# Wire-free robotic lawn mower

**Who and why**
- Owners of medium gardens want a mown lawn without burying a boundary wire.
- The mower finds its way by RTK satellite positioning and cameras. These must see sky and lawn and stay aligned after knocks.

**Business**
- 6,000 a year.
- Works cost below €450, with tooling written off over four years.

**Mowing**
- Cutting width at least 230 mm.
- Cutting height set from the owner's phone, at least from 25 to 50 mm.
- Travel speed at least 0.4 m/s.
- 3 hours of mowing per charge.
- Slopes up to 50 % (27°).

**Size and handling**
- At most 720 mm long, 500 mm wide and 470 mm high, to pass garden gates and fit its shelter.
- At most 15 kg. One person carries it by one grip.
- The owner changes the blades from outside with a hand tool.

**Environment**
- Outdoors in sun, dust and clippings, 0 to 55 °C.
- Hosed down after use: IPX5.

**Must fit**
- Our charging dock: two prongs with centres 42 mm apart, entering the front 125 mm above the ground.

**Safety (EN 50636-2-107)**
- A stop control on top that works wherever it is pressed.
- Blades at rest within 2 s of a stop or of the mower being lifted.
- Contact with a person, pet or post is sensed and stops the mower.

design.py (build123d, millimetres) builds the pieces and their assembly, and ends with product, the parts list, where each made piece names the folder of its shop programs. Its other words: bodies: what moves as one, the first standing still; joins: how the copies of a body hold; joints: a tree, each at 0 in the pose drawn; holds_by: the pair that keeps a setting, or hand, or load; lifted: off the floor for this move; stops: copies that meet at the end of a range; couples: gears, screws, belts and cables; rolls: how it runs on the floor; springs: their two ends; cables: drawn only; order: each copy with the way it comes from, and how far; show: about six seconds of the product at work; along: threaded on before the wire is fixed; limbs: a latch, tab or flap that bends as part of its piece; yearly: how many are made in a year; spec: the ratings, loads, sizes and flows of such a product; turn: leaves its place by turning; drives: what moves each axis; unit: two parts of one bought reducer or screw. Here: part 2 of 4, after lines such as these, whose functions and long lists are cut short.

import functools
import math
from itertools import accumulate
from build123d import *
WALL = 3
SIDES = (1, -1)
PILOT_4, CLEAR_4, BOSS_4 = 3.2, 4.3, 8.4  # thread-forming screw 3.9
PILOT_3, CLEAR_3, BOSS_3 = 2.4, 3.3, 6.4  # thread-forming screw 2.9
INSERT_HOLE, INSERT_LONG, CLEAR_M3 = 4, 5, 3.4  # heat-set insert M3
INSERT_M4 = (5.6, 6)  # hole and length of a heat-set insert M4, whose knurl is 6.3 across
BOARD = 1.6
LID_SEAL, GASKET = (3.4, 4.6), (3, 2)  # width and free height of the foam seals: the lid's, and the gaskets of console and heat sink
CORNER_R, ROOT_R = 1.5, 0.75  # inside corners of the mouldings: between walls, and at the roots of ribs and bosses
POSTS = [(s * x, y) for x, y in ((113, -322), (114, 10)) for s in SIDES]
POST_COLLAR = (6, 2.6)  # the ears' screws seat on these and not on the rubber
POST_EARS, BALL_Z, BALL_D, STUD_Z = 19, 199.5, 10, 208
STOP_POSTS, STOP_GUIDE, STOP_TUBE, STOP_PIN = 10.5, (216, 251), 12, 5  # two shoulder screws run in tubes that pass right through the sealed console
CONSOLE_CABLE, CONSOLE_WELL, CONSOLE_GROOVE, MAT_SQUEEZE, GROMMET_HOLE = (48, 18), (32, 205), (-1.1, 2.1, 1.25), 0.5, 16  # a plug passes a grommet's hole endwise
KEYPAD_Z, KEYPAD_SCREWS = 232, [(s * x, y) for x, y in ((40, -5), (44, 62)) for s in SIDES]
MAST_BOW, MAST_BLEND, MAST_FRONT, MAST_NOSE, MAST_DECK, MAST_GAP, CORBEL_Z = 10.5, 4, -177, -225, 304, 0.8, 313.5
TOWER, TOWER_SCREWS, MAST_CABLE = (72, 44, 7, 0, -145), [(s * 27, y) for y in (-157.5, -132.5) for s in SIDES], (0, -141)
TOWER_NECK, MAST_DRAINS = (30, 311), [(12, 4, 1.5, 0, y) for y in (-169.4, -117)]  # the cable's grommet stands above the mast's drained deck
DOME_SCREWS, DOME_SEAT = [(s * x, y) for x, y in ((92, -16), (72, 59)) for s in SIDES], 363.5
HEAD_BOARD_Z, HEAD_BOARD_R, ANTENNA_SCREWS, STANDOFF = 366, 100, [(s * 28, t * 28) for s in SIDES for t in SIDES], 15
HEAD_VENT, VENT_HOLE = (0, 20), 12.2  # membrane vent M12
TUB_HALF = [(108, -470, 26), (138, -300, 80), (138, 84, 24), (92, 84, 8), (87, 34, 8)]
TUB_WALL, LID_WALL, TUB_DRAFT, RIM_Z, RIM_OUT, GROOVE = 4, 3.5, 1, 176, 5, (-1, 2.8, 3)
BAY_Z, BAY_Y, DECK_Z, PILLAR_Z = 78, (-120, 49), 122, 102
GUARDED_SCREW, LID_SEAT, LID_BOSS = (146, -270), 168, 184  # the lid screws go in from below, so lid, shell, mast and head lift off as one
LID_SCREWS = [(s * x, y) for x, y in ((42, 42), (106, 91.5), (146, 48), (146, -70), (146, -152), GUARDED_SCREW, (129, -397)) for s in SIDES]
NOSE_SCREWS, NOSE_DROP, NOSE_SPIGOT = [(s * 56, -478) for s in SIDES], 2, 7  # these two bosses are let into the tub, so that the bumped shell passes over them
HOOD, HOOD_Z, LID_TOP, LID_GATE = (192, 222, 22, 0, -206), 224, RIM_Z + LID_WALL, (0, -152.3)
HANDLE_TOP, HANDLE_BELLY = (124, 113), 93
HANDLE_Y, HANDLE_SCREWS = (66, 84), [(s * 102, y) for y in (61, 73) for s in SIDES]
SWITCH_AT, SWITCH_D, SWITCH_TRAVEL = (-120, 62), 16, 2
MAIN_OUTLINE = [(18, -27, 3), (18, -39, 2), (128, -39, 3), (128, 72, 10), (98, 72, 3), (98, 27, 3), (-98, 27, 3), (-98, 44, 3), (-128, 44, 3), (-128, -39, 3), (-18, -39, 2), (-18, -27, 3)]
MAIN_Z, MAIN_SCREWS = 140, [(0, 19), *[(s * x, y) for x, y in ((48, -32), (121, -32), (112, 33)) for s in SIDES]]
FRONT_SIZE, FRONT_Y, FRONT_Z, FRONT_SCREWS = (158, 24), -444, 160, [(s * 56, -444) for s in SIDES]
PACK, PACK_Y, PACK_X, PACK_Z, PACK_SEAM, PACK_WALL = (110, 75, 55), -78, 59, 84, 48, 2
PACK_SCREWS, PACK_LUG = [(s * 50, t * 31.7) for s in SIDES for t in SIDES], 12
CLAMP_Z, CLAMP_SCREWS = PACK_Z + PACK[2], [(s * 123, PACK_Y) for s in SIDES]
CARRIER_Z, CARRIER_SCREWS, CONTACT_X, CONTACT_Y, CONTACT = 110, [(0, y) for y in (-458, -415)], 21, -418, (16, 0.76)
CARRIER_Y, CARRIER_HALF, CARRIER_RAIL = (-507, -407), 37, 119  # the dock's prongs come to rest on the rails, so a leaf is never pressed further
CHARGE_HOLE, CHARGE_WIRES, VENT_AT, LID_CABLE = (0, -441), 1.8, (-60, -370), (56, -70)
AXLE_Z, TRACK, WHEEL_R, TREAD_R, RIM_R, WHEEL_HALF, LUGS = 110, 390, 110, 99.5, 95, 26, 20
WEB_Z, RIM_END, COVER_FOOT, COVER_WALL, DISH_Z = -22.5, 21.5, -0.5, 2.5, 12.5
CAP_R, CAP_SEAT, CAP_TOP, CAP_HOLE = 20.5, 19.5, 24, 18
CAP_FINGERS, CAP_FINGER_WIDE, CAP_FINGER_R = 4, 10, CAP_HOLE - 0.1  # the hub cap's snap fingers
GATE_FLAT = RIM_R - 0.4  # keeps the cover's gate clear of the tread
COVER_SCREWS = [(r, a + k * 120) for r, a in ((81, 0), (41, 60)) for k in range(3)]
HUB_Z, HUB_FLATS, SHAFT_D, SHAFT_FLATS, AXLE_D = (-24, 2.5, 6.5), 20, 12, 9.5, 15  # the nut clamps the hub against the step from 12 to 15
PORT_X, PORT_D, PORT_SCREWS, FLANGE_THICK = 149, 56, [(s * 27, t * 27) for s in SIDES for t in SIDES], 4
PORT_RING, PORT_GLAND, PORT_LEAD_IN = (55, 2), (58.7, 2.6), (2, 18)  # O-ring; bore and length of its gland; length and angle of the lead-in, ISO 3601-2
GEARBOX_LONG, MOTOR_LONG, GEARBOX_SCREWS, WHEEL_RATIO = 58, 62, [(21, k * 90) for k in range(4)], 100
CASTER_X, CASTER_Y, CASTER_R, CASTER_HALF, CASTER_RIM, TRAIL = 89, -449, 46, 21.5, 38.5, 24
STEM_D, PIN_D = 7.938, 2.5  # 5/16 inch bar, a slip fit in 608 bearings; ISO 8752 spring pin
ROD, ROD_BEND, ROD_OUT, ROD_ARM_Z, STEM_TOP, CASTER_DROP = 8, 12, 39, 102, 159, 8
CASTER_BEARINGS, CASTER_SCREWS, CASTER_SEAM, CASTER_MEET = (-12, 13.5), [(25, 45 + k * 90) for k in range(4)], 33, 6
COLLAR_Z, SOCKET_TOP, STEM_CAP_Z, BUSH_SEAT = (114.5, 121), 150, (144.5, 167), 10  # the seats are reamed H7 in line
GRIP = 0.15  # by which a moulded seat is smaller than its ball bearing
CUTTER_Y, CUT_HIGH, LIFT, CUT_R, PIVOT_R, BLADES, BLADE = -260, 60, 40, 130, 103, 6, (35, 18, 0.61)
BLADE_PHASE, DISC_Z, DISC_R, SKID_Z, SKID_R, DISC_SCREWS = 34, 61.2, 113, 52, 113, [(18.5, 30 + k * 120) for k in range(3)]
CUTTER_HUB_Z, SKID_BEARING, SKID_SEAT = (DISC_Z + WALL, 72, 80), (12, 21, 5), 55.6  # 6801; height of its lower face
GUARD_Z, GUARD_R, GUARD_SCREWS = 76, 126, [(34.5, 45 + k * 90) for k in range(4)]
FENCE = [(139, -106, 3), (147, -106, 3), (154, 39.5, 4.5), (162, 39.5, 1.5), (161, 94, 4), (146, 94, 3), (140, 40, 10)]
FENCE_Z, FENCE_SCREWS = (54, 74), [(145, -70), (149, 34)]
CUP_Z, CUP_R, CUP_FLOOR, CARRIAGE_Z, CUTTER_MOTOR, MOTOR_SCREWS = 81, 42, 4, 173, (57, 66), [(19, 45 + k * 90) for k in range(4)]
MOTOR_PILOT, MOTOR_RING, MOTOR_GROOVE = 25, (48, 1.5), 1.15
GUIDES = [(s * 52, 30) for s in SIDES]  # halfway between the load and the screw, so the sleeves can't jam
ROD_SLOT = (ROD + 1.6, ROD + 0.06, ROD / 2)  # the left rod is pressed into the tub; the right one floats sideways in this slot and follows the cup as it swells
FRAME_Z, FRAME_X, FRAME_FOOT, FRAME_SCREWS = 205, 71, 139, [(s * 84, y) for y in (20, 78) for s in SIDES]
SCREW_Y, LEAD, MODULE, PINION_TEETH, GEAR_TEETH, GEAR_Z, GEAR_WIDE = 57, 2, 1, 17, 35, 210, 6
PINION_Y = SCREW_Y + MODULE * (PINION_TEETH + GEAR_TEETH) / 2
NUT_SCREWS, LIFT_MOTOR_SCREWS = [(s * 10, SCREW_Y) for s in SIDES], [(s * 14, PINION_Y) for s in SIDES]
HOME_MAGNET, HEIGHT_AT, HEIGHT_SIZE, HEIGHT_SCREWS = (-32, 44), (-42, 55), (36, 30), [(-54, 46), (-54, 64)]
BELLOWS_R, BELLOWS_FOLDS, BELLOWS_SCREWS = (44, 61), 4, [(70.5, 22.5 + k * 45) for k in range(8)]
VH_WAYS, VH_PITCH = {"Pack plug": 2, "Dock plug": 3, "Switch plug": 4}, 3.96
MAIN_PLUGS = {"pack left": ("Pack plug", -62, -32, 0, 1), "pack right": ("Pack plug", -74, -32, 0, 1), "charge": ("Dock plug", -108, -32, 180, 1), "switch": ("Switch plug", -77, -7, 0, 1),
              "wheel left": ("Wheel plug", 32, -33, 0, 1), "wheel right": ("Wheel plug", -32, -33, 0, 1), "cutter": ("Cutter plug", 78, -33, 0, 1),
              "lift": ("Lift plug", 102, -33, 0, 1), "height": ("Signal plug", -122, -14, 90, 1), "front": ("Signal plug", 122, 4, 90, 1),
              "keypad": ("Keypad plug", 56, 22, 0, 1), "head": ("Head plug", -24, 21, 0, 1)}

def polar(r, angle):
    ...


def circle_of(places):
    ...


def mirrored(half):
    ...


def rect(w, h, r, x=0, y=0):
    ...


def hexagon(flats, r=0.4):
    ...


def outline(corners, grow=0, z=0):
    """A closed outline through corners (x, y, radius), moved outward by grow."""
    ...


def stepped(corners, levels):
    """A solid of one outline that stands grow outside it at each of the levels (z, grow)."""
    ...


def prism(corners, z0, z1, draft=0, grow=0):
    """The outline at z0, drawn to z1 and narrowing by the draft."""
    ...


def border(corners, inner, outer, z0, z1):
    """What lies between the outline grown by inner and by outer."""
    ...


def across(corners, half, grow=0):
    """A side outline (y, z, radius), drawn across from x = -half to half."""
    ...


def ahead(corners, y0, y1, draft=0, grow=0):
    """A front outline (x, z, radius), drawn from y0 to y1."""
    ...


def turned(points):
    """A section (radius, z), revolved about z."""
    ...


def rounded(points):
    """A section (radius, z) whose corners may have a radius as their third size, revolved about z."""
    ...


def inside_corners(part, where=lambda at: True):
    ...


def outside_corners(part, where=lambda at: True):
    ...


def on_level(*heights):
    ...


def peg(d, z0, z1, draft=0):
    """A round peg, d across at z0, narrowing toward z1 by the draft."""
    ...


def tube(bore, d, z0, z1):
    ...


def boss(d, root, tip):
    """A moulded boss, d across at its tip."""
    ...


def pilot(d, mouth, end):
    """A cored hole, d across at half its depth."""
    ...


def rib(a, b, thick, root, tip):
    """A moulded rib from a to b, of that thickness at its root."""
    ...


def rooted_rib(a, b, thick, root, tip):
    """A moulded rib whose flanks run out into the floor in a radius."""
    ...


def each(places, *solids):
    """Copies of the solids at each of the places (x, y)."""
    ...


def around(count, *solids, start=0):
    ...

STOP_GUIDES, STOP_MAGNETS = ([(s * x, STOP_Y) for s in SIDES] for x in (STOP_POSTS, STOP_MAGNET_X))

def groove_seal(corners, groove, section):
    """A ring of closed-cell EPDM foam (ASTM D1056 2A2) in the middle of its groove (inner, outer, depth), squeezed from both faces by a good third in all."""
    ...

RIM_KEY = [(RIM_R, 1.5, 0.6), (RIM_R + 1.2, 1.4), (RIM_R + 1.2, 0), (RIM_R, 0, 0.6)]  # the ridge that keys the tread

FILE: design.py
def make_wheel_body():
    face = WEB_Z + WALL
    with BuildPart() as wheel:
        add(rounded([(8.2, HUB_Z[1]), (8.2, HUB_Z[2]), (14.6, HUB_Z[2]), (15, face, CORNER_R), (RIM_R - 3.9, face, CORNER_R), (RIM_R - 3.2, RIM_END), (RIM_R - 0.3, RIM_END), *RIM_KEY,
                     (RIM_R - 0.3, -WHEEL_HALF), (RIM_R - 3.2, -WHEEL_HALF), (RIM_R - 3.9, WEB_Z, CORNER_R), (8.2, WEB_Z)]))
        add(around(12, rib((14, 0), (RIM_R - 2.5, 0), 2.4, face, COVER_FOOT - 1), start=15))
        add(each(circle_of(COVER_SCREWS), boss(9, face, COVER_FOOT)))
        fillet(inside_corners(wheel.part), ROOT_R)
        add(prism(hexagon(HUB_FLATS), HUB_Z[0], HUB_Z[1], 0.6, grow=0.1), mode=Mode.SUBTRACT)
        add(each(circle_of(COVER_SCREWS), pilot(CLEAR_4 + 0.2, WEB_Z, COVER_FOOT)), mode=Mode.SUBTRACT)
    return wheel.part


def lug(way):
    """One lug of the row on that side: a thin blade, its outer end sloping."""
    sections = [(TREAD_R - 2, 3.4, WHEEL_HALF - 0.3), (WHEEL_R - 1.5, 1.4, WHEEL_HALF - 1), (WHEEL_R, 0.9, WHEEL_HALF - 2.5)]
    return Solid.make_loft([Wire.make_polygon([(r, -half - 0.3, 0), (r, half + 0.3, 0), (r - 0.3, half, way * end), (r - 0.3, -half, way * end)]) for r, half, end in sections], ruled=True)


def make_tread():
    with BuildPart() as tread:
        add(rounded([(RIM_R + 0.3, WHEEL_HALF), (TREAD_R - 1, WHEEL_HALF), (TREAD_R + 1, 0), (TREAD_R - 1, -WHEEL_HALF), (RIM_R - 0.3, -WHEEL_HALF), *RIM_KEY[::-1], (RIM_R - 0.3, RIM_END), (RIM_R + 0.2, RIM_END)]))
        add([*around(LUGS, lug(1)), *around(LUGS, lug(-1), start=180 / LUGS)])
    return tread.part


def cover_form(inset):
    """The wheel cover as a solid: a shallow cone, dished between three long and three short spokes."""
    spokes = [(0, [(39, -12.5, 3), (100, -19.5, 0), (100, 19.5, 0), (39, 12.5, 3)]), (60, [(25, -10.5, 3), (100, -23, 0), (100, 23, 0), (25, 10.5, 3)])]
    with BuildPart() as dish:
        add(turned([(0, DISH_Z - inset), (64 + inset * 0.3, DISH_Z + 1.5 - inset), (87 + inset * 0.3, WHEEL_HALF + 1.5 - inset), (0, WHEEL_HALF + 1.5 - inset)]))
        for start, spoke in spokes:
            add(around(3, stepped(spoke, [(DISH_Z - 1 - inset * 0.6, 1 - inset * 0.8), (WHEEL_HALF + 3 - inset * 0.6, -5.5 - inset * 0.8)]), start=start), mode=Mode.SUBTRACT)
    with BuildPart() as form:
        add(turned([(0, 0), (RIM_R - inset, 0), (RIM_R - inset, RIM_END), (RIM_R - inset - 0.2, WHEEL_HALF - 0.8 - inset), (86, WHEEL_HALF + 0.3 - inset), (24, CAP_SEAT - inset), (0, CAP_SEAT - inset)]))
        add(dish.part, mode=Mode.SUBTRACT)
    return form.part


def make_wheel_cover():
    with BuildPart() as room:
        add(cover_form(COVER_WALL))
        fillet(outside_corners(room.part, lambda at: at.Z > 0), COVER_WALL / 2)
    with BuildPart() as cover:
        add(cover_form(0))
        fillet(inside_corners(cover.part), COVER_WALL / 2)
        add([room.part, tube(2 * RIM_R - 2 * COVER_WALL - 1, 2 * RIM_R + 2, -1, RIM_END)], mode=Mode.SUBTRACT)
        add([Pos(*polar(r, a)) * boss(7.6, 24.5 if r > 60 else 20, COVER_FOOT) for r, a in COVER_SCREWS])
        add([Pos(*polar(r, a)) * pilot(PILOT_4, COVER_FOOT, 27.5 if r > 60 else 18.5) for r, a in COVER_SCREWS], mode=Mode.SUBTRACT)
        add(turned([(0, DISH_Z - 1), (CAP_R + 1.2, DISH_Z - 1), (CAP_R + 0.1, CAP_SEAT), (0, CAP_SEAT)]))  # the collar under the cap
        fillet(inside_corners(cover.part, lambda at: CAP_R < math.hypot(at.X, at.Y) < CAP_R + 1.2), ROOT_R)
        add([peg(2 * CAP_HOLE, 0, DISH_Z), peg(2 * CAP_HOLE, DISH_Z, CAP_TOP, -2)], mode=Mode.SUBTRACT)
        add(prism(rect(2, 30, 0, GATE_FLAT + 1, 0), RIM_END, WHEEL_HALF, -3), mode=Mode.SUBTRACT)
    return cover.part


def make_hub_cap():
    """It snaps into the wheel cover on its fingers; their barbs slope at 45 degrees behind, so it can be prised off to reach the wheel nut."""
    under, skirt = DISH_Z - COVER_WALL + 0.3, CAP_FINGER_R
    with BuildPart() as cap:
        add(turned([(0, CAP_TOP), (CAP_R - 2, CAP_TOP), (CAP_R - 0.3, CAP_TOP - 1.5), (CAP_R, CAP_SEAT), (skirt, CAP_SEAT), (skirt, under + 0.15), (CAP_HOLE + 0.35, under - 0.3), (CAP_HOLE - 0.5, under - 2.6),
                    (skirt - 1.2, under - 2.6), (skirt - 1.5, CAP_TOP - 2.5), (0, CAP_TOP - 2.5)]))
        add(peg(2 * CAP_R, 0, CAP_SEAT) - around(CAP_FINGERS, prism(rect(CAP_R, CAP_FINGER_WIDE, 0, skirt, 0), CAP_SEAT, 0, 2)), mode=Mode.SUBTRACT)
    return cap.part


def flatted(d, flats, z0, z1):
    return peg(d, z0, z1) & prism(rect(flats, 2 * d, 0), z0, z1)


def make_wheel_hub(bore=None):
    with BuildPart() as hub:
        add(prism(hexagon(HUB_FLATS), HUB_Z[0], HUB_Z[1], 0.6))
        add(peg(16, HUB_Z[1], HUB_Z[2], 1.5))
        add(bore or flatted(SHAFT_D + 0.1, SHAFT_FLATS + 0.1, HUB_Z[0], HUB_Z[2]), mode=Mode.SUBTRACT)
    return hub.part


FLANGE_BEARING, FLANGE_SEAL, FLANGE_NOSE = 2, 12, 19  # from the port's face


def make_motor_flange():
    spigot, shoulder, lead = PORT_D / 2 - 0.2, PORT_GLAND[0] / 2 - 0.15, PORT_LEAD_IN[0]
    with BuildPart() as flange:
        add(prism(rect(68, 68, 7), 0, FLANGE_THICK + 4, 1))
        add(prism(rect(68, 68, 7), FLANGE_THICK + 4, FLANGE_THICK, 1, grow=-2.4), mode=Mode.SUBTRACT)
        add(turned([(25.2, 0), (25.3, -9.5), (spigot - 0.5, -9.5), (spigot, -8), (spigot, -lead), (shoulder, -lead), (shoulder + 0.05, 0)]))  # its shoulder carries the O-ring past the port's lead-in
        add(turned([(0, 1), (17, 1), (16.8, FLANGE_SEAL - 1), (15.3, FLANGE_SEAL + 1), (15.2, FLANGE_NOSE), (0, FLANGE_NOSE)]))
        add(turned([(0, 0), (14.4, 0), (14.06, 0.6), (14, FLANGE_BEARING), (14 - GRIP / 2, FLANGE_BEARING + 0.6), (14 - GRIP / 2, FLANGE_BEARING + 7), (10.8, FLANGE_BEARING + 7), (10.8, FLANGE_SEAL), (12, FLANGE_SEAL), (12, FLANGE_NOSE - 0.5), (12.4, FLANGE_NOSE), (0, FLANGE_NOSE)]), mode=Mode.SUBTRACT)  # 6902, seal 15 x 24 x 7
        add(each(PORT_SCREWS, peg(CLEAR_4, 0, FLANGE_THICK)) + each(circle_of(GEARBOX_SCREWS), peg(4.4, 0, FLANGE_THICK)), mode=Mode.SUBTRACT)
    return flange.part


def stem_path():
    """The caster rod's corners, from the end of its axle to the top of its stem."""
    return [Vector(CASTER_BEARINGS[0] + 0.2, TRAIL, CASTER_R), Vector(ROD_OUT, TRAIL, CASTER_R), Vector(ROD_OUT, TRAIL, ROD_ARM_Z), Vector(0, 0, ROD_ARM_Z), Vector(0, 0, STEM_TOP)]


STEM_PIN_Z, STEM_TAP, STEM_DRILL = sum(COLLAR_Z) / 2 + 0.25, 10, 13


def make_caster_stem(hand=1):
    corners = stem_path()
    hole = turned([(0, 0), (2, 0), (2, STEM_TAP), (1.65, STEM_TAP), (1.65, STEM_DRILL - 1), (0, STEM_DRILL)])  # M4
    with BuildPart() as stem:
        with BuildLine() as path:
            FilletPolyline(*corners, radius=ROD_BEND)
        with BuildSketch(Plane(corners[0], z_dir=(1, 0, 0))):
            Circle(STEM_D / 2)
        sweep(path=path.wire())
        add([Plane(corners[0], z_dir=(1, 0, 0)).location * hole, Plane(corners[-1], z_dir=(0, 0, -1)).location * hole], mode=Mode.SUBTRACT)
        add(Plane((0, 0, STEM_PIN_Z), z_dir=(ROD_OUT, TRAIL, 0)).location * peg(PIN_D, -5, 5), mode=Mode.SUBTRACT)
        if hand < 0:
            mirror(about=Plane.YZ, mode=Mode.REPLACE)
    return stem.part


def make_left_caster_stem():
    return make_caster_stem(1)


def make_right_caster_stem():
    return make_caster_stem(-1)


COLLAR_D, COLLAR_EDGE = 15, 0.4
HUB_WASHER, WASHER_BORE, WASHER_FLANGE, WASHER_EDGE = (27, 12, 6), 7.87, (1.5, 3), 0.5  # flange, neck, length


def make_stem_collar():
    with BuildPart() as collar:
        add(tube(ROD, COLLAR_D, 0, COLLAR_Z[1] - COLLAR_Z[0]))
        chamfer(collar.edges().filter_by(GeomType.CIRCLE).filter_by(lambda e: e.radius > 5), COLLAR_EDGE)
        add(Plane((0, 0, STEM_PIN_Z - COLLAR_Z[0]), z_dir=(1, 0, 0)).location * peg(PIN_D, -9, 9), mode=Mode.SUBTRACT)
    return collar.part


def make_hub_washer():
    (d, neck, long), (low, high) = HUB_WASHER, WASHER_FLANGE
    with BuildPart() as washer:
        add(turned([(WASHER_BORE / 2, 0), (neck / 2, 0), (neck / 2, low), (d / 2, low), (d / 2, high), (neck / 2, high), (neck / 2, long - WASHER_EDGE), (neck / 2 - WASHER_EDGE, long), (WASHER_BORE / 2, long)]))
    return washer.part


CASTER_KEY = [(CASTER_RIM, 1.5, 0.5), (CASTER_RIM + 0.8, 1.4), (CASTER_RIM + 0.8, 0), (CASTER_RIM, 0, 0.5)]  # the ridge that keys the tyre


def make_caster_wheel():
    (inner, outer), seat = CASTER_BEARINGS, (22 - GRIP) / 2
    with BuildPart() as wheel:
        add(rounded([(11.4, CASTER_HALF), (CASTER_SEAM, CASTER_HALF), (CASTER_RIM - 0.4, 19), *CASTER_KEY, (CASTER_RIM - 0.4, -19), (CASTER_RIM - 3, -19),
                     (CASTER_RIM - 3.6, 17, CORNER_R), (CASTER_SEAM - 0.5, CASTER_HALF - WALL, CORNER_R), (14.2, CASTER_HALF - WALL, CORNER_R), (13.8, inner), (11.4, inner), (seat, inner + 0.5), (seat, inner + 7), (9.9, inner + 7), (9.7, outer), (seat, outer), (seat, CASTER_HALF - 0.6)]))  # seats for 608
        add(each(circle_of(CASTER_SCREWS), boss(6, CASTER_HALF - WALL, CASTER_MEET)))
        fillet(inside_corners(wheel.part, on_level(CASTER_HALF - WALL)), ROOT_R)
        add(each(circle_of(CASTER_SCREWS), pilot(PILOT_3, CASTER_MEET, CASTER_HALF - WALL)), mode=Mode.SUBTRACT)
    return wheel.part


def make_caster_tyre():
    with BuildPart() as tyre:
        with BuildSketch(Plane.XZ) as section:
            with BuildLine():
                Spline((CASTER_RIM - 0.4, -19), (42, -16), (44.8, -9), (CASTER_R, 0), (44.8, 9), (42, 16), (CASTER_RIM - 0.4, 19))
                Polyline((CASTER_RIM - 0.4, 19), *(corner[:2] for corner in CASTER_KEY), (CASTER_RIM - 0.4, -19))
            make_face()
            fillet(section.vertices().filter_by_position(Axis.X, CASTER_RIM - 0.1, CASTER_RIM + 0.1), CASTER_KEY[0][2])
        revolve(axis=Axis.Z)
        for way in SIDES:
            add(around(12, prism(rect(6, 6, 0.5, CASTER_R + 1, 0), way * 2.5, way * 16, -4), start=15), mode=Mode.SUBTRACT)
    return tyre.part


def make_caster_cap():
    with BuildPart() as cap:
        add(turned([(0, -CASTER_HALF), (CASTER_SEAM, -CASTER_HALF), (CASTER_RIM - 1.5, -19.8), (CASTER_RIM - 1.5, -19), (CASTER_RIM - 3.2, -19), (CASTER_RIM - 3.3, -16), (CASTER_RIM - 5, -16), (CASTER_RIM - 5.2, -19), (0, -19)]))
        add(each(circle_of(CASTER_SCREWS), boss(9.6, -19, CASTER_MEET)))
        add(each(circle_of(CASTER_SCREWS), peg(5.8, CASTER_MEET - 2, -CASTER_HALF, -0.6), peg(CLEAR_3, CASTER_MEET - 2, CASTER_MEET)), mode=Mode.SUBTRACT)
    return cap.part


# ---------------------------------------------------------------- chassis

TUB = mirrored(TUB_HALF)
EARS = [(x, y + s * POST_EARS) for x, y in POSTS for s in SIDES]
CASTERS = [(s * CASTER_X, CASTER_Y) for s in SIDES]


def at_cutter(places):
    return [(x, y + CUTTER_Y) for x, y in places]


def tub_floor(inset):
    """All that lies above the tub's underside, in side view: the high deck, the bay for packs and motors, the tail."""
    steps = [(-500, DECK_Z, 0), (BAY_Y[0] - 1.5, DECK_Z, 6), (BAY_Y[0], BAY_Z, 9), (BAY_Y[1] - 4, BAY_Z, 7), (BAY_Y[1] - 2, PILLAR_Z, 4), (120, PILLAR_Z, 0), (120, 220, 0), (-500, 220, 0)]
    return across(steps, 170, -inset)


def towers(places, floor, top):
    """Screw towers that are cored from below: their outsides, their cores and their pilot holes."""
    outside = turned([(0, floor + 1), (6.8, floor + 1), (5.8, top - 13), (3.6, top - 10), (3.4, top), (0, top)])
    return each(places, outside), each(places, peg(8, floor, top - 14, 1), pilot(PILOT_3, top, top - 11))


def port(side):
    """The frame of a motor port: z points out along the axle from the port's face, x points down."""
    return Plane((side * PORT_X, 0, AXLE_Z), x_dir=(0, 0, -1), z_dir=(side, 0, 0)).location

def port_bores():
    """The port's bore, with the O-ring's gland behind a lead-in whose edges are rounded, and its screw holes."""
    (gland, long), (lead, angle) = PORT_GLAND, PORT_LEAD_IN
    mouth = gland / 2 + lead * math.tan(math.radians(angle))
    bore = rounded([(0, -18), (PORT_D / 2 - 0.2, -18), (PORT_D / 2, -lead - long), (gland / 2, -lead - long), (gland / 2, -lead, 2), (mouth, 0, 0.3), (mouth + 1, 0), (mouth + 1, 1), (0, 1)])
    return [bore, *each(PORT_SCREWS, pilot(PILOT_4, 0, -13.5))]


def make_chassis_tub():
    deck, bay = DECK_Z + TUB_WALL, BAY_Z + TUB_WALL
    tall = [towers(MAIN_SCREWS, BAY_Z, MAIN_Z), towers(CLAMP_SCREWS, BAY_Z, CLAMP_Z), towers(FRONT_SCREWS, DECK_Z, FRONT_Z)]
    guides, stop = at_cutter(GUIDES), CARRIAGE_Z - LIFT
    with BuildPart() as room:
        add(prism(TUB, RIM_Z, BAY_Z, TUB_DRAFT, grow=-TUB_WALL) & tub_floor(TUB_WALL))
        fillet(outside_corners(room.part, lambda at: at.Z < RIM_Z - 1), TUB_WALL / 2)
    with BuildPart() as tub:
        add(prism(TUB, RIM_Z, BAY_Z - 2, TUB_DRAFT))
        add(tub_floor(0), mode=Mode.INTERSECT)
        add(prism(TUB, RIM_Z, RIM_Z - 6, 1, grow=RIM_OUT))
        fillet(inside_corners(tub.part, on_level(RIM_Z - 6)), TUB_WALL / 2)
        add(each(LID_SCREWS, boss(BOSS_4, RIM_Z, LID_SEAT)) + each(NOSE_SCREWS, boss(NOSE_SPIGOT + 4, RIM_Z, LID_SEAT - NOSE_DROP)))
        for side in SIDES:
            add([port(side) * s for s in [peg(PORT_D + 7, 0, -14, -0.6), *each(PORT_SCREWS, peg(BOSS_4, 0, -14, -0.6))]])
        add(room.part, mode=Mode.SUBTRACT)
        add(border(TUB, *GROOVE[:2], RIM_Z, RIM_Z - GROOVE[2]), mode=Mode.SUBTRACT)
        add(prism(TUB, RIM_Z, RIM_Z - 1, 45, grow=0.5 - TUB_WALL), mode=Mode.SUBTRACT)  # leads the lid's register in, and clears the radius at its root
        add([s for outsides, _ in tall for s in outsides])
        add(each(CASTERS, boss(16, deck, SOCKET_TOP)))
        add([rib((s * (CASTER_X - 7), CASTER_Y), (s * 61, CASTER_Y + 4), 2.2, deck, SOCKET_TOP - 6) for s in SIDES] + [rib((x, y + 7), (x, y + 60), 2.2, deck, SOCKET_TOP - 10) for x, y in CASTERS])
        add([rooted_rib((s * 100, -400), (s * 100, BAY_Y[0] - 8), 2.2, deck, deck + 9) for s in SIDES] + [rooted_rib((-100, y), (100, y), 2.2, deck, deck + 8) for y in (-340, -395, -140)])
        add(Pos(0, CUTTER_Y) * boss(2 * CUP_R + 10, deck, stop - 2))
        add(each(guides, boss(14, deck, stop)) + [Pos(0, CUTTER_Y + SCREW_Y) * boss(12, deck, stop - 1)])
        add(each(at_cutter(FRAME_SCREWS), boss(BOSS_4, deck, FRAME_FOOT)) + each(at_cutter(circle_of(BELLOWS_SCREWS)), boss(BOSS_3, deck, stop - 0.5)))
        add(each(CARRIER_SCREWS, boss(BOSS_4, deck, deck + 11)) + each(HANDLE_SCREWS, boss(BOSS_4, PILLAR_Z + 1, PILLAR_Z + 15)))
        for side in SIDES:  # cradle of each pack
            add([rib((side * PACK_X + dx, PACK_Y - 39), (side * PACK_X + dx, PACK_Y + 39), 2.4, bay - 1, PACK_Z) for dx in (-32, 32)])
            add([rib((side * x, PACK_Y + 39), (side * (x + 24), PACK_Y + 39), 2.4, bay, PACK_Z + 18) for x in (14, 58)])
        add(rib((0, PACK_Y - 30), (0, PACK_Y + 30), 2.6, bay, PACK_Z + 18))
        add([s for _, holes in tall for s in holes], mode=Mode.SUBTRACT)
        add([port(side) * s for side in SIDES for s in port_bores()], mode=Mode.SUBTRACT)
        add(each(LID_SCREWS + NOSE_SCREWS, pilot(CLEAR_4 + 0.3, RIM_Z, LID_SEAT - NOSE_DROP)), mode=Mode.SUBTRACT)
        add(each(NOSE_SCREWS, peg(NOSE_SPIGOT + 0.6, RIM_Z, RIM_Z - NOSE_DROP, 1)), mode=Mode.SUBTRACT)
        add(each(CASTERS, turned([(0, DECK_Z), (5.4, DECK_Z), (BUSH_SEAT / 2, DECK_Z + 0.5), (BUSH_SEAT / 2, SOCKET_TOP - 0.5), (5.4, SOCKET_TOP), (0, SOCKET_TOP)])), mode=Mode.SUBTRACT)
        add(Pos(0, CUTTER_Y) * peg(2 * CUP_R + 4, DECK_Z, stop, -1), mode=Mode.SUBTRACT)
        add(each(guides[:1], turned([(0, deck - 0.5), (ROD / 2 - 0.04, deck - 0.5), (ROD / 2 - 0.04, stop - 0.5), (ROD / 2 + 0.5, stop), (0, stop)])) + [Pos(0, CUTTER_Y + SCREW_Y) * peg(JOURNAL + 0.2, deck - 0.5, stop)], mode=Mode.SUBTRACT)
        add(stepped(rect(*ROD_SLOT, *guides[1]), [(deck - 0.5, 0), (stop - 0.5, 0), (stop, 0.5)]), mode=Mode.SUBTRACT)
        add(each(at_cutter(FRAME_SCREWS), pilot(PILOT_4, FRAME_FOOT, deck)) + each(at_cutter(circle_of(BELLOWS_SCREWS)), pilot(PILOT_3, DECK_Z, stop - 2)), mode=Mode.SUBTRACT)
        add(each(CARRIER_SCREWS, pilot(PILOT_4, DECK_Z, DECK_Z + 12)) + each(HANDLE_SCREWS, pilot(PILOT_4, PILLAR_Z, PILLAR_Z + 12.5)), mode=Mode.SUBTRACT)
        add([Pos(*CHARGE_HOLE) * peg(10, DECK_Z, deck), Pos(*VENT_AT) * peg(VENT_HOLE, DECK_Z, deck), Pos(*SWITCH_AT) * peg(SWITCH_D + 0.2, PILLAR_Z, PILLAR_Z + TUB_WALL)], mode=Mode.SUBTRACT)
    return tub.part


def make_lid_seal():
    return groove_seal(TUB, GROOVE, LID_SEAL)


def lid_form(inset):
    """The hood over the lift, with the tower that carries the mast."""
    top = HOOD_Z - inset
    with BuildPart() as form:
        add(prism(rect(*HOOD), RIM_Z, top, 2, grow=-inset))
        add(across([(-250, top, 0), (-320, top - 16, 0), (-320, 240, 0), (-250, 240, 0)], 120), mode=Mode.SUBTRACT)
        add(prism(rect(*TOWER), MAST_DECK - inset, top - 1, -1, grow=-inset))
        add(Pos(*MAST_CABLE) * peg(TOWER_NECK[0] - 2 * inset, MAST_DECK - inset, TOWER_NECK[1] - inset, 1))
    return form.part


def make_chassis_lid():
    top, hood = LID_TOP, HOOD_Z - LID_WALL
    with BuildPart() as room:
        add(lid_form(LID_WALL))
        fillet(outside_corners(room.part, lambda at: at.Z > top), LID_WALL / 2)
    with BuildPart() as lid:
        add([prism(TUB, RIM_Z, top, grow=RIM_OUT), lid_form(0)])
        fillet(outside_corners(lid.part, lambda at: top + 1 < at.Z < HOOD_Z + 0.1), 1.5 * LID_WALL)
        fillet(inside_corners(lid.part, lambda at: at.Z > top - 0.1), LID_WALL / 2)
        add(room.part, mode=Mode.SUBTRACT)
        add(prism(TUB, RIM_Z, RIM_Z - 4, 2, grow=-TUB_WALL - 0.4) - prism(TUB, RIM_Z - 4, RIM_Z, 2, grow=-TUB_WALL - 2.2))  # register
        add(rib((0, CUTTER_Y + SCREW_Y - 5), (0, CUTTER_Y + PINION_Y + 5), 2.2, hood, GEAR_Z + GEAR_WIDE + 1))  # keeps the lift's gears on their shafts
        add([rib((s * x, HOOD[4] + HOOD[1] / 2 - 2), (s * x, 30), 2.2, top, top + 9) for s in SIDES for x in (42, 70)] + [rib((s * 40, -425), (s * 40, HOOD[4] - HOOD[1] / 2 + 2), 2.2, top, top + 7) for s in SIDES])
        add(each(EARS, boss(BOSS_4, RIM_Z, RIM_Z - 10)) + each(TOWER_SCREWS, boss(BOSS_4, MAST_DECK - 1, MAST_DECK - 16)))
        fillet(inside_corners(lid.part, lambda at: at.Z < HOOD_Z and (at.Z < top - 1 or abs(at.X) < HOOD[0] / 2)), ROOT_R)
        add(each(LID_SCREWS, boss(BOSS_4, RIM_Z, LID_BOSS)) + each(NOSE_SCREWS, boss(BOSS_4, RIM_Z, LID_BOSS - NOSE_DROP), peg(NOSE_SPIGOT, RIM_Z, RIM_Z - NOSE_DROP, 1)) + each(EARS, peg(POST_COLLAR[0], top, top + POST_COLLAR[1], 1)))
        add(each(EARS, pilot(PILOT_4, top + POST_COLLAR[1], RIM_Z - 8)) + each(TOWER_SCREWS, pilot(PILOT_4, MAST_DECK, MAST_DECK - 14)), mode=Mode.SUBTRACT)
        add(each(LID_SCREWS, pilot(PILOT_4, RIM_Z, LID_BOSS)) + each(NOSE_SCREWS, pilot(PILOT_4, RIM_Z - NOSE_DROP, LID_BOSS - NOSE_DROP)), mode=Mode.SUBTRACT)
        add([Pos(*LID_CABLE) * peg(GROMMET_HOLE, RIM_Z, top), Pos(*MAST_CABLE) * peg(GROMMET_HOLE, MAST_DECK, TOWER_NECK[1])], mode=Mode.SUBTRACT)
    return lid.part


def under_handle():
    return ahead(mirrored([(160, 40, 0), (160, PILLAR_Z - WALL, 0), (80, PILLAR_Z - WALL, 10), (54, HANDLE_BELLY, 18)]), 20, 130)


def handle_form(inset):
    ends, middle = (z - inset for z in HANDLE_TOP)
    back = [(95, 80, 0), (95, ends, 0), (80, ends, 10), (54, middle, 18)]
    return ahead(mirrored(back), 50, 100) & prism(rect(178, HANDLE_Y[1] - HANDLE_Y[0], 4 + 0.6 * inset, 0, sum(HANDLE_Y) / 2), HANDLE_BELLY - 1, HANDLE_TOP[0] + 2, 1.5, -inset)


def make_handle():
    """A bar across the tail, hollow from below, that dips in its middle."""
    with BuildPart() as room:
        add(handle_form(WALL))
        fillet(outside_corners(room.part, lambda at: at.Z > PILLAR_Z), CORNER_R)
        add([rib((x, HANDLE_Y[0] + 1.5), (x, HANDLE_Y[1] - 1.5), 2.2, HANDLE_TOP[1] - 1.5, HANDLE_BELLY) for x in range(-45, 46, 10)], mode=Mode.SUBTRACT)
        fillet(outside_corners(room.part, lambda at: at.Z > HANDLE_BELLY + 1), ROOT_R)
    with BuildPart() as handle:
        add(handle_form(0))
        add([prism(rect(26, 26, 5, s * 97, 68), PILLAR_Z - WALL, PILLAR_Z) for s in SIDES])
        add([room.part, under_handle()], mode=Mode.SUBTRACT)
        add(each(HANDLE_SCREWS, peg(CLEAR_4, PILLAR_Z - WALL, PILLAR_Z)), mode=Mode.SUBTRACT)
    return handle.part


def make_contact_carrier():
    """A tray under the nose. Each leaf lies between two rails, and its tip dips through a window."""
    (front, back), top, contacts = CARRIER_Y, CARRIER_Z + WALL, [(s * CONTACT_X, CONTACT_Y) for s in SIDES]
    rails = [x + s * (CONTACT[0] / 2 + 3) for x, _ in contacts for s in SIDES]
    with BuildPart() as carrier:
        add(prism(rect(2 * CARRIER_HALF, back - front, 4, 0, (front + back) / 2), CARRIER_Z, top))
        add([rib((x, front + 1), (x, -436), 2.6, top, CARRIER_RAIL) for x in rails] + [rib((x, -466), (x, -436), 2.6, top, DECK_Z) for x in rails])
        add(rib((0, front + 1), (0, -474), 2.8, top, 136))  # keeps the poles apart
        add(each(CARRIER_SCREWS, boss(BOSS_4, top, DECK_Z)) + each(contacts, boss(BOSS_4, CARRIER_Z, CARRIER_Z - 3)))
        fillet(inside_corners(carrier.part, on_level(CARRIER_Z, top)), 0.65)  # the rails stand close to the windows
        add([prism(rect(CONTACT[0] + 2, 40, 1.5, x, front), CARRIER_Z, top) for x, _ in contacts], mode=Mode.SUBTRACT)
        add(each(CARRIER_SCREWS, pilot(CLEAR_4, DECK_Z, CARRIER_Z)) + each(contacts, peg(INSERT_HOLE, top, CARRIER_Z - 3)), mode=Mode.SUBTRACT)
    return carrier.part


CONTACT_LEGS, CONTACT_BENDS, CONTACT_R, CONTACT_HEEL = (12, 45, 14, 26), (10.5, 18, -53), 2.5, 6  # foot, arm, ramp and tip between the bends; the foot starts before its hole


def make_charging_contact():
    """A long bronze leaf whose shallow tip leads the dock's prong in, which presses it down by about 10; at rest it presses up under the tub's front edge."""
    wide, thick = CONTACT
    with BuildPart() as contact:
        with BuildSketch(Plane.YZ):
            with BuildLine():
                leg = Line((-CONTACT_HEEL, thick / 2), (CONTACT_LEGS[0] - CONTACT_HEEL, thick / 2))
                for angle, long in zip(CONTACT_BENDS, CONTACT_LEGS[1:]):
                    bend = JernArc(leg @ 1, leg % 1, CONTACT_R + thick / 2, angle)
                    leg = Line(bend @ 1, bend @ 1 + (bend % 1) * long)
            trace(line_width=thick)
        extrude(amount=wide / 2, both=True)
        add(peg(CLEAR_3, -1, 2), mode=Mode.SUBTRACT)
    return contact.part


def make_battery_case():
    long, wide, _ = PACK
    corners = [rect(20, 20, 2, x + math.copysign(8, x), y + math.copysign(8, y)) for x, y in PACK_SCREWS]
    with BuildPart() as case:
        add(prism(rect(long, wide - 1.6, 5), PACK_SEAM, 0, 0.7))
        fillet(outside_corners(case.part, on_level(0)), 1.5 * PACK_WALL)
        add([prism(rect(3, wide, 0.3, x, 0), PACK_SEAM, 2 * PACK_WALL, 0.7) for x in (-32, -16, 0, 16, 32)])
        fillet(inside_corners(case.part), PACK_WALL / 5)
        add(prism(rect(long, wide - 1.6, 5), PACK_SEAM, PACK_WALL, 0.7, grow=-PACK_WALL) - [prism(corner, PACK_SEAM + 1, 0, -0.7, PACK_WALL) for corner in corners], mode=Mode.SUBTRACT)
        fillet(inside_corners(case.part), PACK_WALL / 2)
        add([prism(corner, PACK_SEAM - PACK_LUG, -1, -0.7, 0.1) for corner in corners], mode=Mode.SUBTRACT)
        fillet(inside_corners(case.part), PACK_WALL / 4)
        add(each(PACK_SCREWS, pilot(PILOT_3, PACK_SEAM, PACK_SEAM - PACK_LUG - 1)), mode=Mode.SUBTRACT)
    return case.part


PACK_WEDGE, PACK_LEAD = [(-34, -13, 2), (-6, -6, 2), (-6, 6, 2), (-34, 13, 2)], (-20, 26.5)


def make_battery_lid():
    long, wide, high = PACK[0], PACK[1] - 1.6, PACK[2] - PACK_SEAM
    with BuildPart() as lid:
        add(prism(rect(long, wide, 5), 0, high, 2))
        add(prism(rect(76, 42, 2, -4, 0), high, high - 2, 10), mode=Mode.SUBTRACT)
        add(prism(PACK_WEDGE, high - 2, high + 2.5, 2))
        add(prism(rect(long, wide, 5), 0, high - 4, 2, grow=-PACK_WALL) - each(PACK_SCREWS, boss(8, high, 0)), mode=Mode.SUBTRACT)
        add(prism(PACK_WEDGE, high - 4, high + 0.5, 2, grow=-2.2), mode=Mode.SUBTRACT)
        add(each(PACK_SCREWS, peg(CLEAR_3, 0, high), peg(6, 3, high, -1)) + [Pos(*PACK_LEAD) * peg(5, 0, high)], mode=Mode.SUBTRACT)
    return lid.part


def make_battery_clamp():
    """A channel over both packs; their wedges sit in its windows."""
    long = 2 * CLAMP_SCREWS[0][0] + 14
    with BuildPart() as clamp:
        add(prism(rect(long, 40, 6), 0, 9, 1))
        add(prism(rect(long, 40, 6), 9, WALL, 1, grow=-2.4), mode=Mode.SUBTRACT)
        add([Rot(0, 0, turn) * Pos(PACK_X, 0) * prism(PACK_WEDGE, 0, WALL, grow=0.5) for turn in (0, 180)], mode=Mode.SUBTRACT)
        add(each([(x, 0) for x, _ in CLAMP_SCREWS], peg(CLEAR_3, 0, WALL)), mode=Mode.SUBTRACT)
    return clamp.part


# ---------------------------------------------------------------- cutter and lift, about the spindle's axis

GUIDE_BORE, JOURNAL, CUP_PLATE, CUP_RIBS = 8.2, 5, mirrored([(36, 10, 0), (72, 27, 9), (13, 70, 6)]), 8


def make_motor_cup():
    """The cup round the cutter motor; its rim carries the guide sleeves, the lift nut and the home magnet."""
    top, floor = CARRIAGE_Z + WALL, CUP_Z + CUP_FLOOR
    with BuildPart() as room:
        add(peg(2 * CUP_R - 7, floor, top + 30, -0.6))
        add([Rot(0, 0, angle) * prism(rect(2 * BOSS_4, BOSS_4, BOSS_4 / 2 - 0.1, r + BOSS_4 / 2, 0), floor + 10, floor - 1, -0.6) for r, angle in GUARD_SCREWS], mode=Mode.SUBTRACT)  # bosses that run into the wall
        fillet(outside_corners(room.part, lambda at: at.Z < top), CORNER_R)
    with BuildPart() as cup:
        add(peg(2 * CUP_R - 1, CUP_Z, top, -0.6))
        add([peg(2 * CUP_R + 10, CARRIAGE_Z, top), prism(CUP_PLATE, CARRIAGE_Z, top), peg(2 * CUP_R + 1, top, top + CUP_RIBS, 1)])
        add(each(GUIDES, boss(14, top, FRAME_Z)) + each(NUT_SCREWS, boss(BOSS_3, top, top + 9)) + [Pos(*HOME_MAGNET) * boss(9.4, top, FRAME_Z - 2)])
        fillet(inside_corners(cup.part, on_level(CARRIAGE_Z, top)), CORNER_R)
        add([rooted_rib(a, b, 2.4, top, top + CUP_RIBS - 0.5) for guide, nut in zip(GUIDES, NUT_SCREWS) for a, b in (((guide[0] / 2, guide[1] / 2), guide), (guide, nut), ((nut[0], 30), nut))])
        add(room.part, mode=Mode.SUBTRACT)
        add(each(GUIDES, turned([(0, CARRIAGE_Z), (ROD / 2 + 0.6, CARRIAGE_Z), (GUIDE_BORE / 2, CARRIAGE_Z + 0.6), (GUIDE_BORE / 2, FRAME_Z), (0, FRAME_Z)])), mode=Mode.SUBTRACT)
        add([Pos(0, SCREW_Y) * peg(12.4, CARRIAGE_Z, top + CORNER_R), peg(MOTOR_PILOT + 0.2, CUP_Z, floor), tube(MOTOR_RING[0] - 0.6, MOTOR_RING[0] + 3.6, floor - MOTOR_GROOVE, floor), *each(circle_of(MOTOR_SCREWS), peg(4.4, CUP_Z, floor))], mode=Mode.SUBTRACT)
        fillet(inside_corners(cup.part, on_level(floor - MOTOR_GROOVE)), 0.3)
        add(each(NUT_SCREWS, pilot(PILOT_3, top + 9, CARRIAGE_Z)) + each(circle_of(GUARD_SCREWS), pilot(PILOT_4, CUP_Z, floor + 8.5)), mode=Mode.SUBTRACT)
        add(Pos(*HOME_MAGNET) * turned([(0, top), (2.2, top), (2.5, FRAME_Z - 5), (3.05, FRAME_Z - 5), (3.05, FRAME_Z), (0, FRAME_Z)]), mode=Mode.SUBTRACT)
    return cup.part


def frame_tunnel():
    return ahead(mirrored([(FRAME_X + 3.4, FRAME_FOOT - 1, 0), (FRAME_X, FRAME_Z, 2)]), -60, 160)


def make_lift_frame():
    """A bridge over the cup: it holds the guide rods' tops, the screw's upper bearing and the lift motor."""
    top, back = FRAME_Z + WALL, PINION_Y + 19
    half = [(FRAME_X + 21, FRAME_FOOT, 0), (FRAME_X + 21, FRAME_FOOT + WALL, 0), (FRAME_X + 6.3, FRAME_FOOT + WALL, 1.5), (FRAME_X + WALL, top, 5)]
    with BuildPart() as frame:
        add(ahead(mirrored(half), -20, back + 10))
        add(frame_tunnel(), mode=Mode.SUBTRACT)
        add(stepped(rect(2 * FRAME_X + 44, back + 12, 4, 0, back / 2 - 6), [(FRAME_FOOT - 1, 0.7), (top + 1, 0)]), mode=Mode.INTERSECT)
        add(each(GUIDES, boss(13.4, top, top + 4)) + each(HEIGHT_SCREWS, boss(BOSS_3, top, top + 3), boss(BOSS_3, FRAME_Z, FRAME_Z - 2.5)) + [Pos(0, SCREW_Y) * peg(11, top, GEAR_Z - 1)])
        add([peg(2 * CUP_R - 4, FRAME_Z, top), Pos(0, SCREW_Y) * peg(JOURNAL + 0.2, FRAME_Z, GEAR_Z), Pos(0, PINION_Y) * peg(10.1, FRAME_Z, top)], mode=Mode.SUBTRACT)
        add(Pos(*GUIDES[0]) * turned([(0, FRAME_Z), (ROD / 2 + 0.5, FRAME_Z), (ROD / 2 + 0.03, FRAME_Z + 0.5), (ROD / 2 + 0.03, top + 2), (0, top + 2)]), mode=Mode.SUBTRACT)
        add(stepped(rect(ROD + 1.2, ROD + 0.06, ROD / 2, *GUIDES[1]), [(FRAME_Z, 0.5), (FRAME_Z + 0.5, 0), (top + 2, 0)]), mode=Mode.SUBTRACT)  # a slot takes up the mouldings' scatter
        add(each(LIFT_MOTOR_SCREWS, peg(3.4, FRAME_Z, top)) + each(HEIGHT_SCREWS, pilot(PILOT_3, top + 3, FRAME_Z - 2.5)) + each(FRAME_SCREWS, peg(CLEAR_4, FRAME_FOOT, FRAME_FOOT + WALL)), mode=Mode.SUBTRACT)
    return frame.part


GUIDE_ROD = (DECK_Z + TUB_WALL - 0.5, 84)  # foot, length
LIFT_SCREW = (DECK_Z + TUB_WALL - 0.5, CARRIAGE_Z - LIFT + 4, FRAME_Z - 0.3, GEAR_Z + GEAR_WIDE + 0.5)  # foot, start and end of the thread, top
LIFT_SCREW_D, GEAR_FLAT, JOURNAL_EDGE, PINION_SEAT, PINION_FLAT = 8, 2, 0.4, 6, 2.5


THREAD_DEEP, THREAD_ROOT, THREAD_ANGLE = 1.25, 0.6, 30  # Tr8 x 2, ISO 2904: depth, width at the root, angle between the flanks


def trapezoid_grooves(root, mouth, wide, z, count):
    """Right-handed turns of a groove that is wide at its root's radius and opens toward its mouth's; the first starts on +x at height z."""
    flare = abs(mouth - root) * math.tan(math.radians(THREAD_ANGLE / 2))
    section = Face(Wire.make_polygon([(root, 0, -wide / 2), (mouth, 0, -wide / 2 - flare), (mouth, 0, wide / 2 + flare), (root, 0, wide / 2)]))
    turn = Solid.sweep(section, Edge.make_helix(LEAD, LEAD, root), is_frenet=True)
    return [Pos(0, 0, z + k * LEAD) * turn for k in range(count)]


def make_lift_screw():
    (foot, start, end, top), r, crest = LIFT_SCREW, JOURNAL / 2, LIFT_SCREW_D / 2
    with BuildPart() as screw:
        add(turned([(0, foot), (r - JOURNAL_EDGE, foot), (r, foot + JOURNAL_EDGE), (r, start), (crest, start + crest - r), (crest, end - crest + r), (r, end), (r, top - JOURNAL_EDGE), (r - JOURNAL_EDGE, top), (0, top)]))
        add(prism(rect(4, 10, 0, GEAR_FLAT + 2, 0), GEAR_Z, top), mode=Mode.SUBTRACT)
        for groove in trapezoid_grooves(crest - THREAD_DEEP, crest + 0.2, THREAD_ROOT, start - LEAD / 2, math.ceil((end - start) / LEAD) + 1):
            add(groove, mode=Mode.SUBTRACT)
    return screw.part


def gear_outline(teeth):
    """Involute teeth of 20 degrees, thinned for backlash; one tooth lies on +x."""
    pitch = MODULE * teeth / 2
    base, tip, root = pitch * math.cos(math.radians(20)), pitch + MODULE, pitch - 1.25 * MODULE
    involute = lambda r: math.sqrt(max((r / base) ** 2 - 1, 0)) - math.acos(min(base / r, 1))
    half = lambda r: math.degrees((math.pi * MODULE / 2 - 0.12) / (2 * pitch) + involute(pitch) - involute(r))
    radii, edges = [root, (max(base, root) + pitch) / 2, pitch + 0.2 * MODULE, tip], []
    for k in range(teeth):
        up, down = ([(*polar(r, 360 * k / teeth + s * half(r)), 0) for r in radii] for s in (-1, 1))
        edges += [Edge.make_spline(up), Edge.make_line(up[-1], down[-1]), Edge.make_spline(down[::-1]), Edge.make_line(down[0], (*polar(root, 360 * (k + 1) / teeth - half(root)), 0))]
    return Face(Wire(edges))


def spur_gear(teeth, bore, flat):
    with BuildPart() as gear:
        extrude(gear_outline(teeth), GEAR_WIDE, dir=(0, 0, 1))
        if teeth > 24:
            add(turned([(5.6, 3), (teeth * MODULE / 2 - 4, 3), (teeth * MODULE / 2 - 3.8, GEAR_WIDE), (5.4, GEAR_WIDE)]), mode=Mode.SUBTRACT)
        add(peg(bore - 0.09, 0, GEAR_WIDE) - prism(rect(4, 10, 0, flat + 2, 0), -1, GEAR_WIDE + 1), mode=Mode.SUBTRACT)
    return gear.part


def make_lift_gear():
    return spur_gear(GEAR_TEETH, JOURNAL, GEAR_FLAT)


def make_lift_pinion():
    return spur_gear(PINION_TEETH, PINION_SEAT, PINION_FLAT)


BELLOWS_WALL, BELLOWS_Z, BELLOWS_LIP = 1.7, (GUARD_Z + WALL, DECK_Z), (39, 66)  # half the folds' radial width; heights; reach of the lips
BELLOWS_BEAD = (64.5, 1.6, 0.6)  # radius, width and height of the bead that is pressed flat against the tub
RING_OUT, RING_THICK, RING_RIM = 77.5, 3.8, 11


def bellows_line():
    """The middle line of the folds, from the bottom up."""
    low, high = BELLOWS_Z[0] + 4, BELLOWS_Z[1] - 6
    return [(BELLOWS_R[k % 2] + (-1) ** k * BELLOWS_WALL, low + (high - low) * k / (2 * BELLOWS_FOLDS)) for k in range(2 * BELLOWS_FOLDS + 1)]


def make_bellows():
    (low, high), (r, wide, tall) = BELLOWS_Z, BELLOWS_BEAD
    outside, inside = ([(r + s * BELLOWS_WALL, z) for r, z in bellows_line()] for s in SIDES)
    with BuildPart() as bellows:
        add(turned([(BELLOWS_LIP[0], low), (outside[0][0], low), *outside, (outside[-1][0], high - 2), (BELLOWS_LIP[1], high - 2), (BELLOWS_LIP[1], high), (inside[-1][0], high), *inside[::-1], (inside[0][0], low + 2.4), (BELLOWS_LIP[0], low + 2.4)]))
        add(turned([(r - wide / 2, high), (r + wide / 2, high), (r + wide / 4, high + tall), (r - wide / 4, high + tall)]))
    return bellows.part


def make_bellows_ring():
    with BuildPart() as ring:
        add(rounded([(BELLOWS_R[1] + 0.6, -RING_THICK), (RING_OUT - 2.6, -RING_THICK, CORNER_R), (RING_OUT - 2.4, -RING_RIM), (RING_OUT - 0.2, -RING_RIM), (RING_OUT, 0),
                     (BELLOWS_LIP[1] + 1.1, 0), (BELLOWS_LIP[1] + 1, -2, 1), (BELLOWS_R[1] + 0.6, -2)]))
        add(each(circle_of(BELLOWS_SCREWS), peg(CLEAR_3, -RING_THICK, 0)), mode=Mode.SUBTRACT)
    return ring.part


def make_guard_deck():
    """The plate over the disc, with four arms for the side guards."""
    top, ends = GUARD_Z + WALL, [(s * x, y) for x, y in FENCE_SCREWS for s in SIDES]
    with BuildPart() as deck:
        add(peg(2 * GUARD_R, GUARD_Z, top))
        add([prism(rect(abs(x) - 73, 22, 8, math.copysign((abs(x) + 87) / 2, x), y), GUARD_Z, top) for x, y in ends])
        add(turned([(23.5, top), (BELLOWS_LIP[0] - 0.6, top), (BELLOWS_LIP[0] - 0.7, CUP_Z), (23.5, CUP_Z)]))
        add([*around(12, rib((BELLOWS_R[1] + 4, 0), (GUARD_R - 2, 0), 2.2, top, top + 7), start=15), *(turned([(r - 1.1, top), (r + 1.1, top), (r + 1, top + 8), (r - 1, top + 8)]) for r in (BELLOWS_R[1] + 4, GUARD_R - 2))])
        add([rib((math.copysign(math.sqrt((GUARD_R - 2) ** 2 - y * y), x), y), (x - math.copysign(2, x), y), 2.2, top, top + 6) for x, y in ends])
        add(each(ends, boss(BOSS_4, GUARD_Z, FENCE_Z[0] + WALL)))
        add(each(ends, pilot(PILOT_4, FENCE_Z[0] + WALL, GUARD_Z - 0.5)), mode=Mode.SUBTRACT)
        add([peg(48, GUARD_Z, CUP_Z, 1), *each(circle_of(GUARD_SCREWS), peg(CLEAR_4, GUARD_Z, CUP_Z))], mode=Mode.SUBTRACT)
    return deck.part


def make_side_guard(hand=1):
    low, high = FENCE_Z
    with BuildPart() as guard:
        add(prism(FENCE, high, low, 1, grow=3.4))
        fillet(guard.faces().sort_by(Axis.Z)[0].edges(), 1.5)
        add(prism(FENCE, high, low + WALL, 1, grow=1), mode=Mode.SUBTRACT)
        add(each(FENCE_SCREWS, peg(CLEAR_4, low, low + WALL)), mode=Mode.SUBTRACT)
        add(Pos(GUARDED_SCREW[0], GUARDED_SCREW[1] - CUTTER_Y) * peg(9, low, low + WALL), mode=Mode.SUBTRACT)  # a drain, and the way to a lid screw
        if hand < 0:
            mirror(about=Plane.YZ, mode=Mode.REPLACE)
    return guard.part


def make_left_side_guard():
    return make_side_guard(1)


def make_right_side_guard():
    return make_side_guard(-1)


PIVOTS = [(PIVOT_R, BLADE_PHASE + k * 360 / BLADES) for k in range(BLADES)]
CUTTER_SHAFT, CUTTER_FLAT, HUB_D, HUB_NECK, HUB_PILOT, HUB_EDGE, SET_SCREW_Z = 8, 3.5, 46, 22, 14, 0.5, 76
HUB_FACE, PILOT_EDGE = SKID_SEAT + SKID_BEARING[2], 0.3  # the pilot's face closes on the skid bearing's inner ring


def make_cutter_hub():
    (low, shoulder, top), r = CUTTER_HUB_Z, HUB_PILOT / 2
    with BuildPart() as hub:
        add(turned([(0, HUB_FACE), (r - PILOT_EDGE, HUB_FACE), (r, HUB_FACE + PILOT_EDGE), (r, low), (HUB_D / 2, low), (HUB_D / 2, shoulder), (HUB_NECK / 2, shoulder), (HUB_NECK / 2, top), (0, top)]))
        add([peg(CUTTER_SHAFT, HUB_FACE, top), *each(circle_of(DISC_SCREWS), peg(4, low, shoulder))], mode=Mode.SUBTRACT)
        add(Plane((0, 0, SET_SCREW_Z), z_dir=(1, 0, 0)).location * peg(4, 0, HUB_NECK), mode=Mode.SUBTRACT)
    return hub.part


RETAINER, RETAINER_Z, RETAINER_SINK = (22, 14.5), (52.2, 53.8), 9.2  # flange and neck; the flange's faces; countersink for ISO 10642 M4
SKID_JOURNAL, RETAINER_TOP = SKID_BEARING[0] + 0.01, HUB_FACE - 0.2  # k5 for the 6801

def make_skid_retainer():
    """Pressed into the skid bearing on the bench, it slips over the motor's shaft and seats on its end, so the skid plate comes off with one screw. Its flange shields the bearing and would catch the plate."""
    (d, neck), (low, high), journal, bore = RETAINER, RETAINER_Z, SKID_JOURNAL / 2, CUTTER_SHAFT / 2
    with BuildPart() as retainer:
        add(turned([(0, low), (d / 2 - HUB_EDGE, low), (d / 2, low + HUB_EDGE), (d / 2, high), (neck / 2, high), (neck / 2, SKID_SEAT), (journal, SKID_SEAT),
                    (journal, RETAINER_TOP - HUB_EDGE), (journal - HUB_EDGE, RETAINER_TOP), (0, RETAINER_TOP)]))
        add(turned([(0, SKID_SEAT), (bore, SKID_SEAT), (bore, RETAINER_TOP - HUB_EDGE), (bore + HUB_EDGE, RETAINER_TOP), (0, RETAINER_TOP)]), mode=Mode.SUBTRACT)  # H7
        add([peg(CLEAR_4, low, SKID_SEAT), peg(RETAINER_SINK, low, low + (RETAINER_SINK - CLEAR_4) / 2, 45)], mode=Mode.SUBTRACT)
    return retainer.part


def make_cutting_disc():
    top = DISC_Z + WALL
    with BuildPart() as disc:
        add(peg(2 * DISC_R, DISC_Z, top))
        add([turned([(r - 1.1, top), (r + 1.1, top), (r + 1, top + 4), (r - 1, top + 4)]) for r in (HUB_D / 2 + 2, DISC_R - 1.5)])
        add(around(2 * BLADES, rib((HUB_D / 2 + 2, 0), (DISC_R - 1.5, 0), 2.2, top, top + 3.5), start=BLADE_PHASE + 15))
        add(each(circle_of(PIVOTS), peg(INSERT_M4[0] + 6, top, top + 4, 1)))  # for the M4 inserts that the blade screws' shoulders seat on
        add([peg(HUB_PILOT + 0.1, DISC_Z, top), *each(circle_of(DISC_SCREWS), peg(4.4, DISC_Z, top)), *each(circle_of(PIVOTS), peg(INSERT_M4[0], DISC_Z, top + 4))], mode=Mode.SUBTRACT)
    return disc.part


SKID_LIP = 54.3


def make_skid_plate():
    """Free on its own bearing, it lies still on the grass under the spinning disc."""
    top, seat, rim, recess = SKID_Z + 2.5, (SKID_BEARING[1] - GRIP) / 2, SKID_SEAT + SKID_BEARING[2] - 0.3, RETAINER[0] / 2 + 0.7
    with BuildPart() as skid:
        add(turned([(recess + 0.1, SKID_Z), (SKID_R - 12, SKID_Z), (SKID_R, SKID_Z + 1.2), (SKID_R, top + 0.5), (SKID_R - 12, top), (seat + 4, top), (seat + 2.9, top + 1.5), (seat + 2.8, rim),
                    (seat + 0.4, rim), (seat, rim - 0.5), (seat, SKID_SEAT), (seat - 1.3, SKID_SEAT), (seat - 1.3, SKID_LIP), (recess, SKID_LIP)]))
        add(around(12, rib((seat + 2, 0), (26, 0), 2, top, top + 2.7), rib((25, 0), (92, 0), 2, top, top + 4), start=BLADE_PHASE + 15))
        add(each(circle_of(PIVOTS[::BLADES // 2]), peg(11.5, SKID_Z, DISC_Z)), mode=Mode.SUBTRACT)  # turned under each blade screw in turn
    return skid.part


BLADE_HOLE, BLADE_BEVEL, BLADE_LAND, BLADE_CORNER = 5.2, 20, 0.05, 1
BLADE_TIP = math.sqrt(CUT_R ** 2 - (BLADE[1] / 2) ** 2) - PIVOT_R


def make_blade():
    """Ground on both long edges, so it cuts whichever way the disc turns."""
    long, wide, thick = BLADE
    ground = (thick - BLADE_LAND) / math.tan(math.radians(BLADE_BEVEL))
    with BuildPart() as blade:
        add(prism(rect(long, wide, BLADE_CORNER, BLADE_TIP - long / 2, 0), 0, thick))
        add(across(mirrored([(wide / 2, 0, 0), (wide / 2, BLADE_LAND, 0), (wide / 2 - ground, thick, 0)]), long), mode=Mode.INTERSECT)
        add(peg(BLADE_HOLE, 0, thick), mode=Mode.SUBTRACT)
    return blade.part


# ---------------------------------------------------------------- bare circuit boards

def bare_board(face, holes):
    with BuildPart() as board:
        extrude(face, BOARD, dir=(0, 0, 1))
        add([Pos(x, y) * peg(d, 0, BOARD) for x, y, d in holes], mode=Mode.SUBTRACT)
    return board.part


def board_holes(places, x0=0, y0=0, d=3.2):
    return [(x - x0, y - y0, d) for x, y in places]


KEYPAD_OUTLINE = [(62, -11, 5), (72, 70.7, 2), (-72, 70.7, 2), (-62, -11, 5)]
MAIN_HOLES, FRONT_HOLES, HEIGHT_HOLES = board_holes(MAIN_SCREWS), board_holes(FRONT_SCREWS, 0, FRONT_Y), board_holes(HEIGHT_SCREWS, *HEIGHT_AT)
KEYPAD_HOLES = board_holes(KEYPAD_SCREWS) + board_holes(STOP_GUIDES, d=STOP_TUBE + 2)
HEAD_HOLES = board_holes(DOME_SCREWS, d=4.3) + board_holes(ANTENNA_SCREWS)


def make_main_board():
    pins = [(x + (k - (VH_WAYS[kind] - 1) / 2) * VH_PITCH, y + (-0.55 if turn else 0.55), 1.7) for kind, x, y, turn, _ in MAIN_PLUGS.values() for k in range(VH_WAYS.get(kind, 0))]  # JST VH
    return bare_board(Face(outline(MAIN_OUTLINE)), MAIN_HOLES + pins)


def make_front_board():
    return bare_board(Face(outline(rect(*FRONT_SIZE, 2))), FRONT_HOLES)


def make_height_board():
    return bare_board(Face(outline(rect(*HEIGHT_SIZE, 2))), HEIGHT_HOLES)


def make_keypad_board():
    return bare_board(Face(outline(KEYPAD_OUTLINE)), KEYPAD_HOLES)


def make_head_board():
    return bare_board(Face(Wire.make_circle(HEAD_BOARD_R)), HEAD_HOLES)


# ---------------------------------------------------------------- bought parts

def cross_recess(d, top):
    return [Rot(0, 0, turn) * prism(rect(d, 0.22 * d, 0), top, top - 0.45 * d, 8) for turn in (0, 90)]
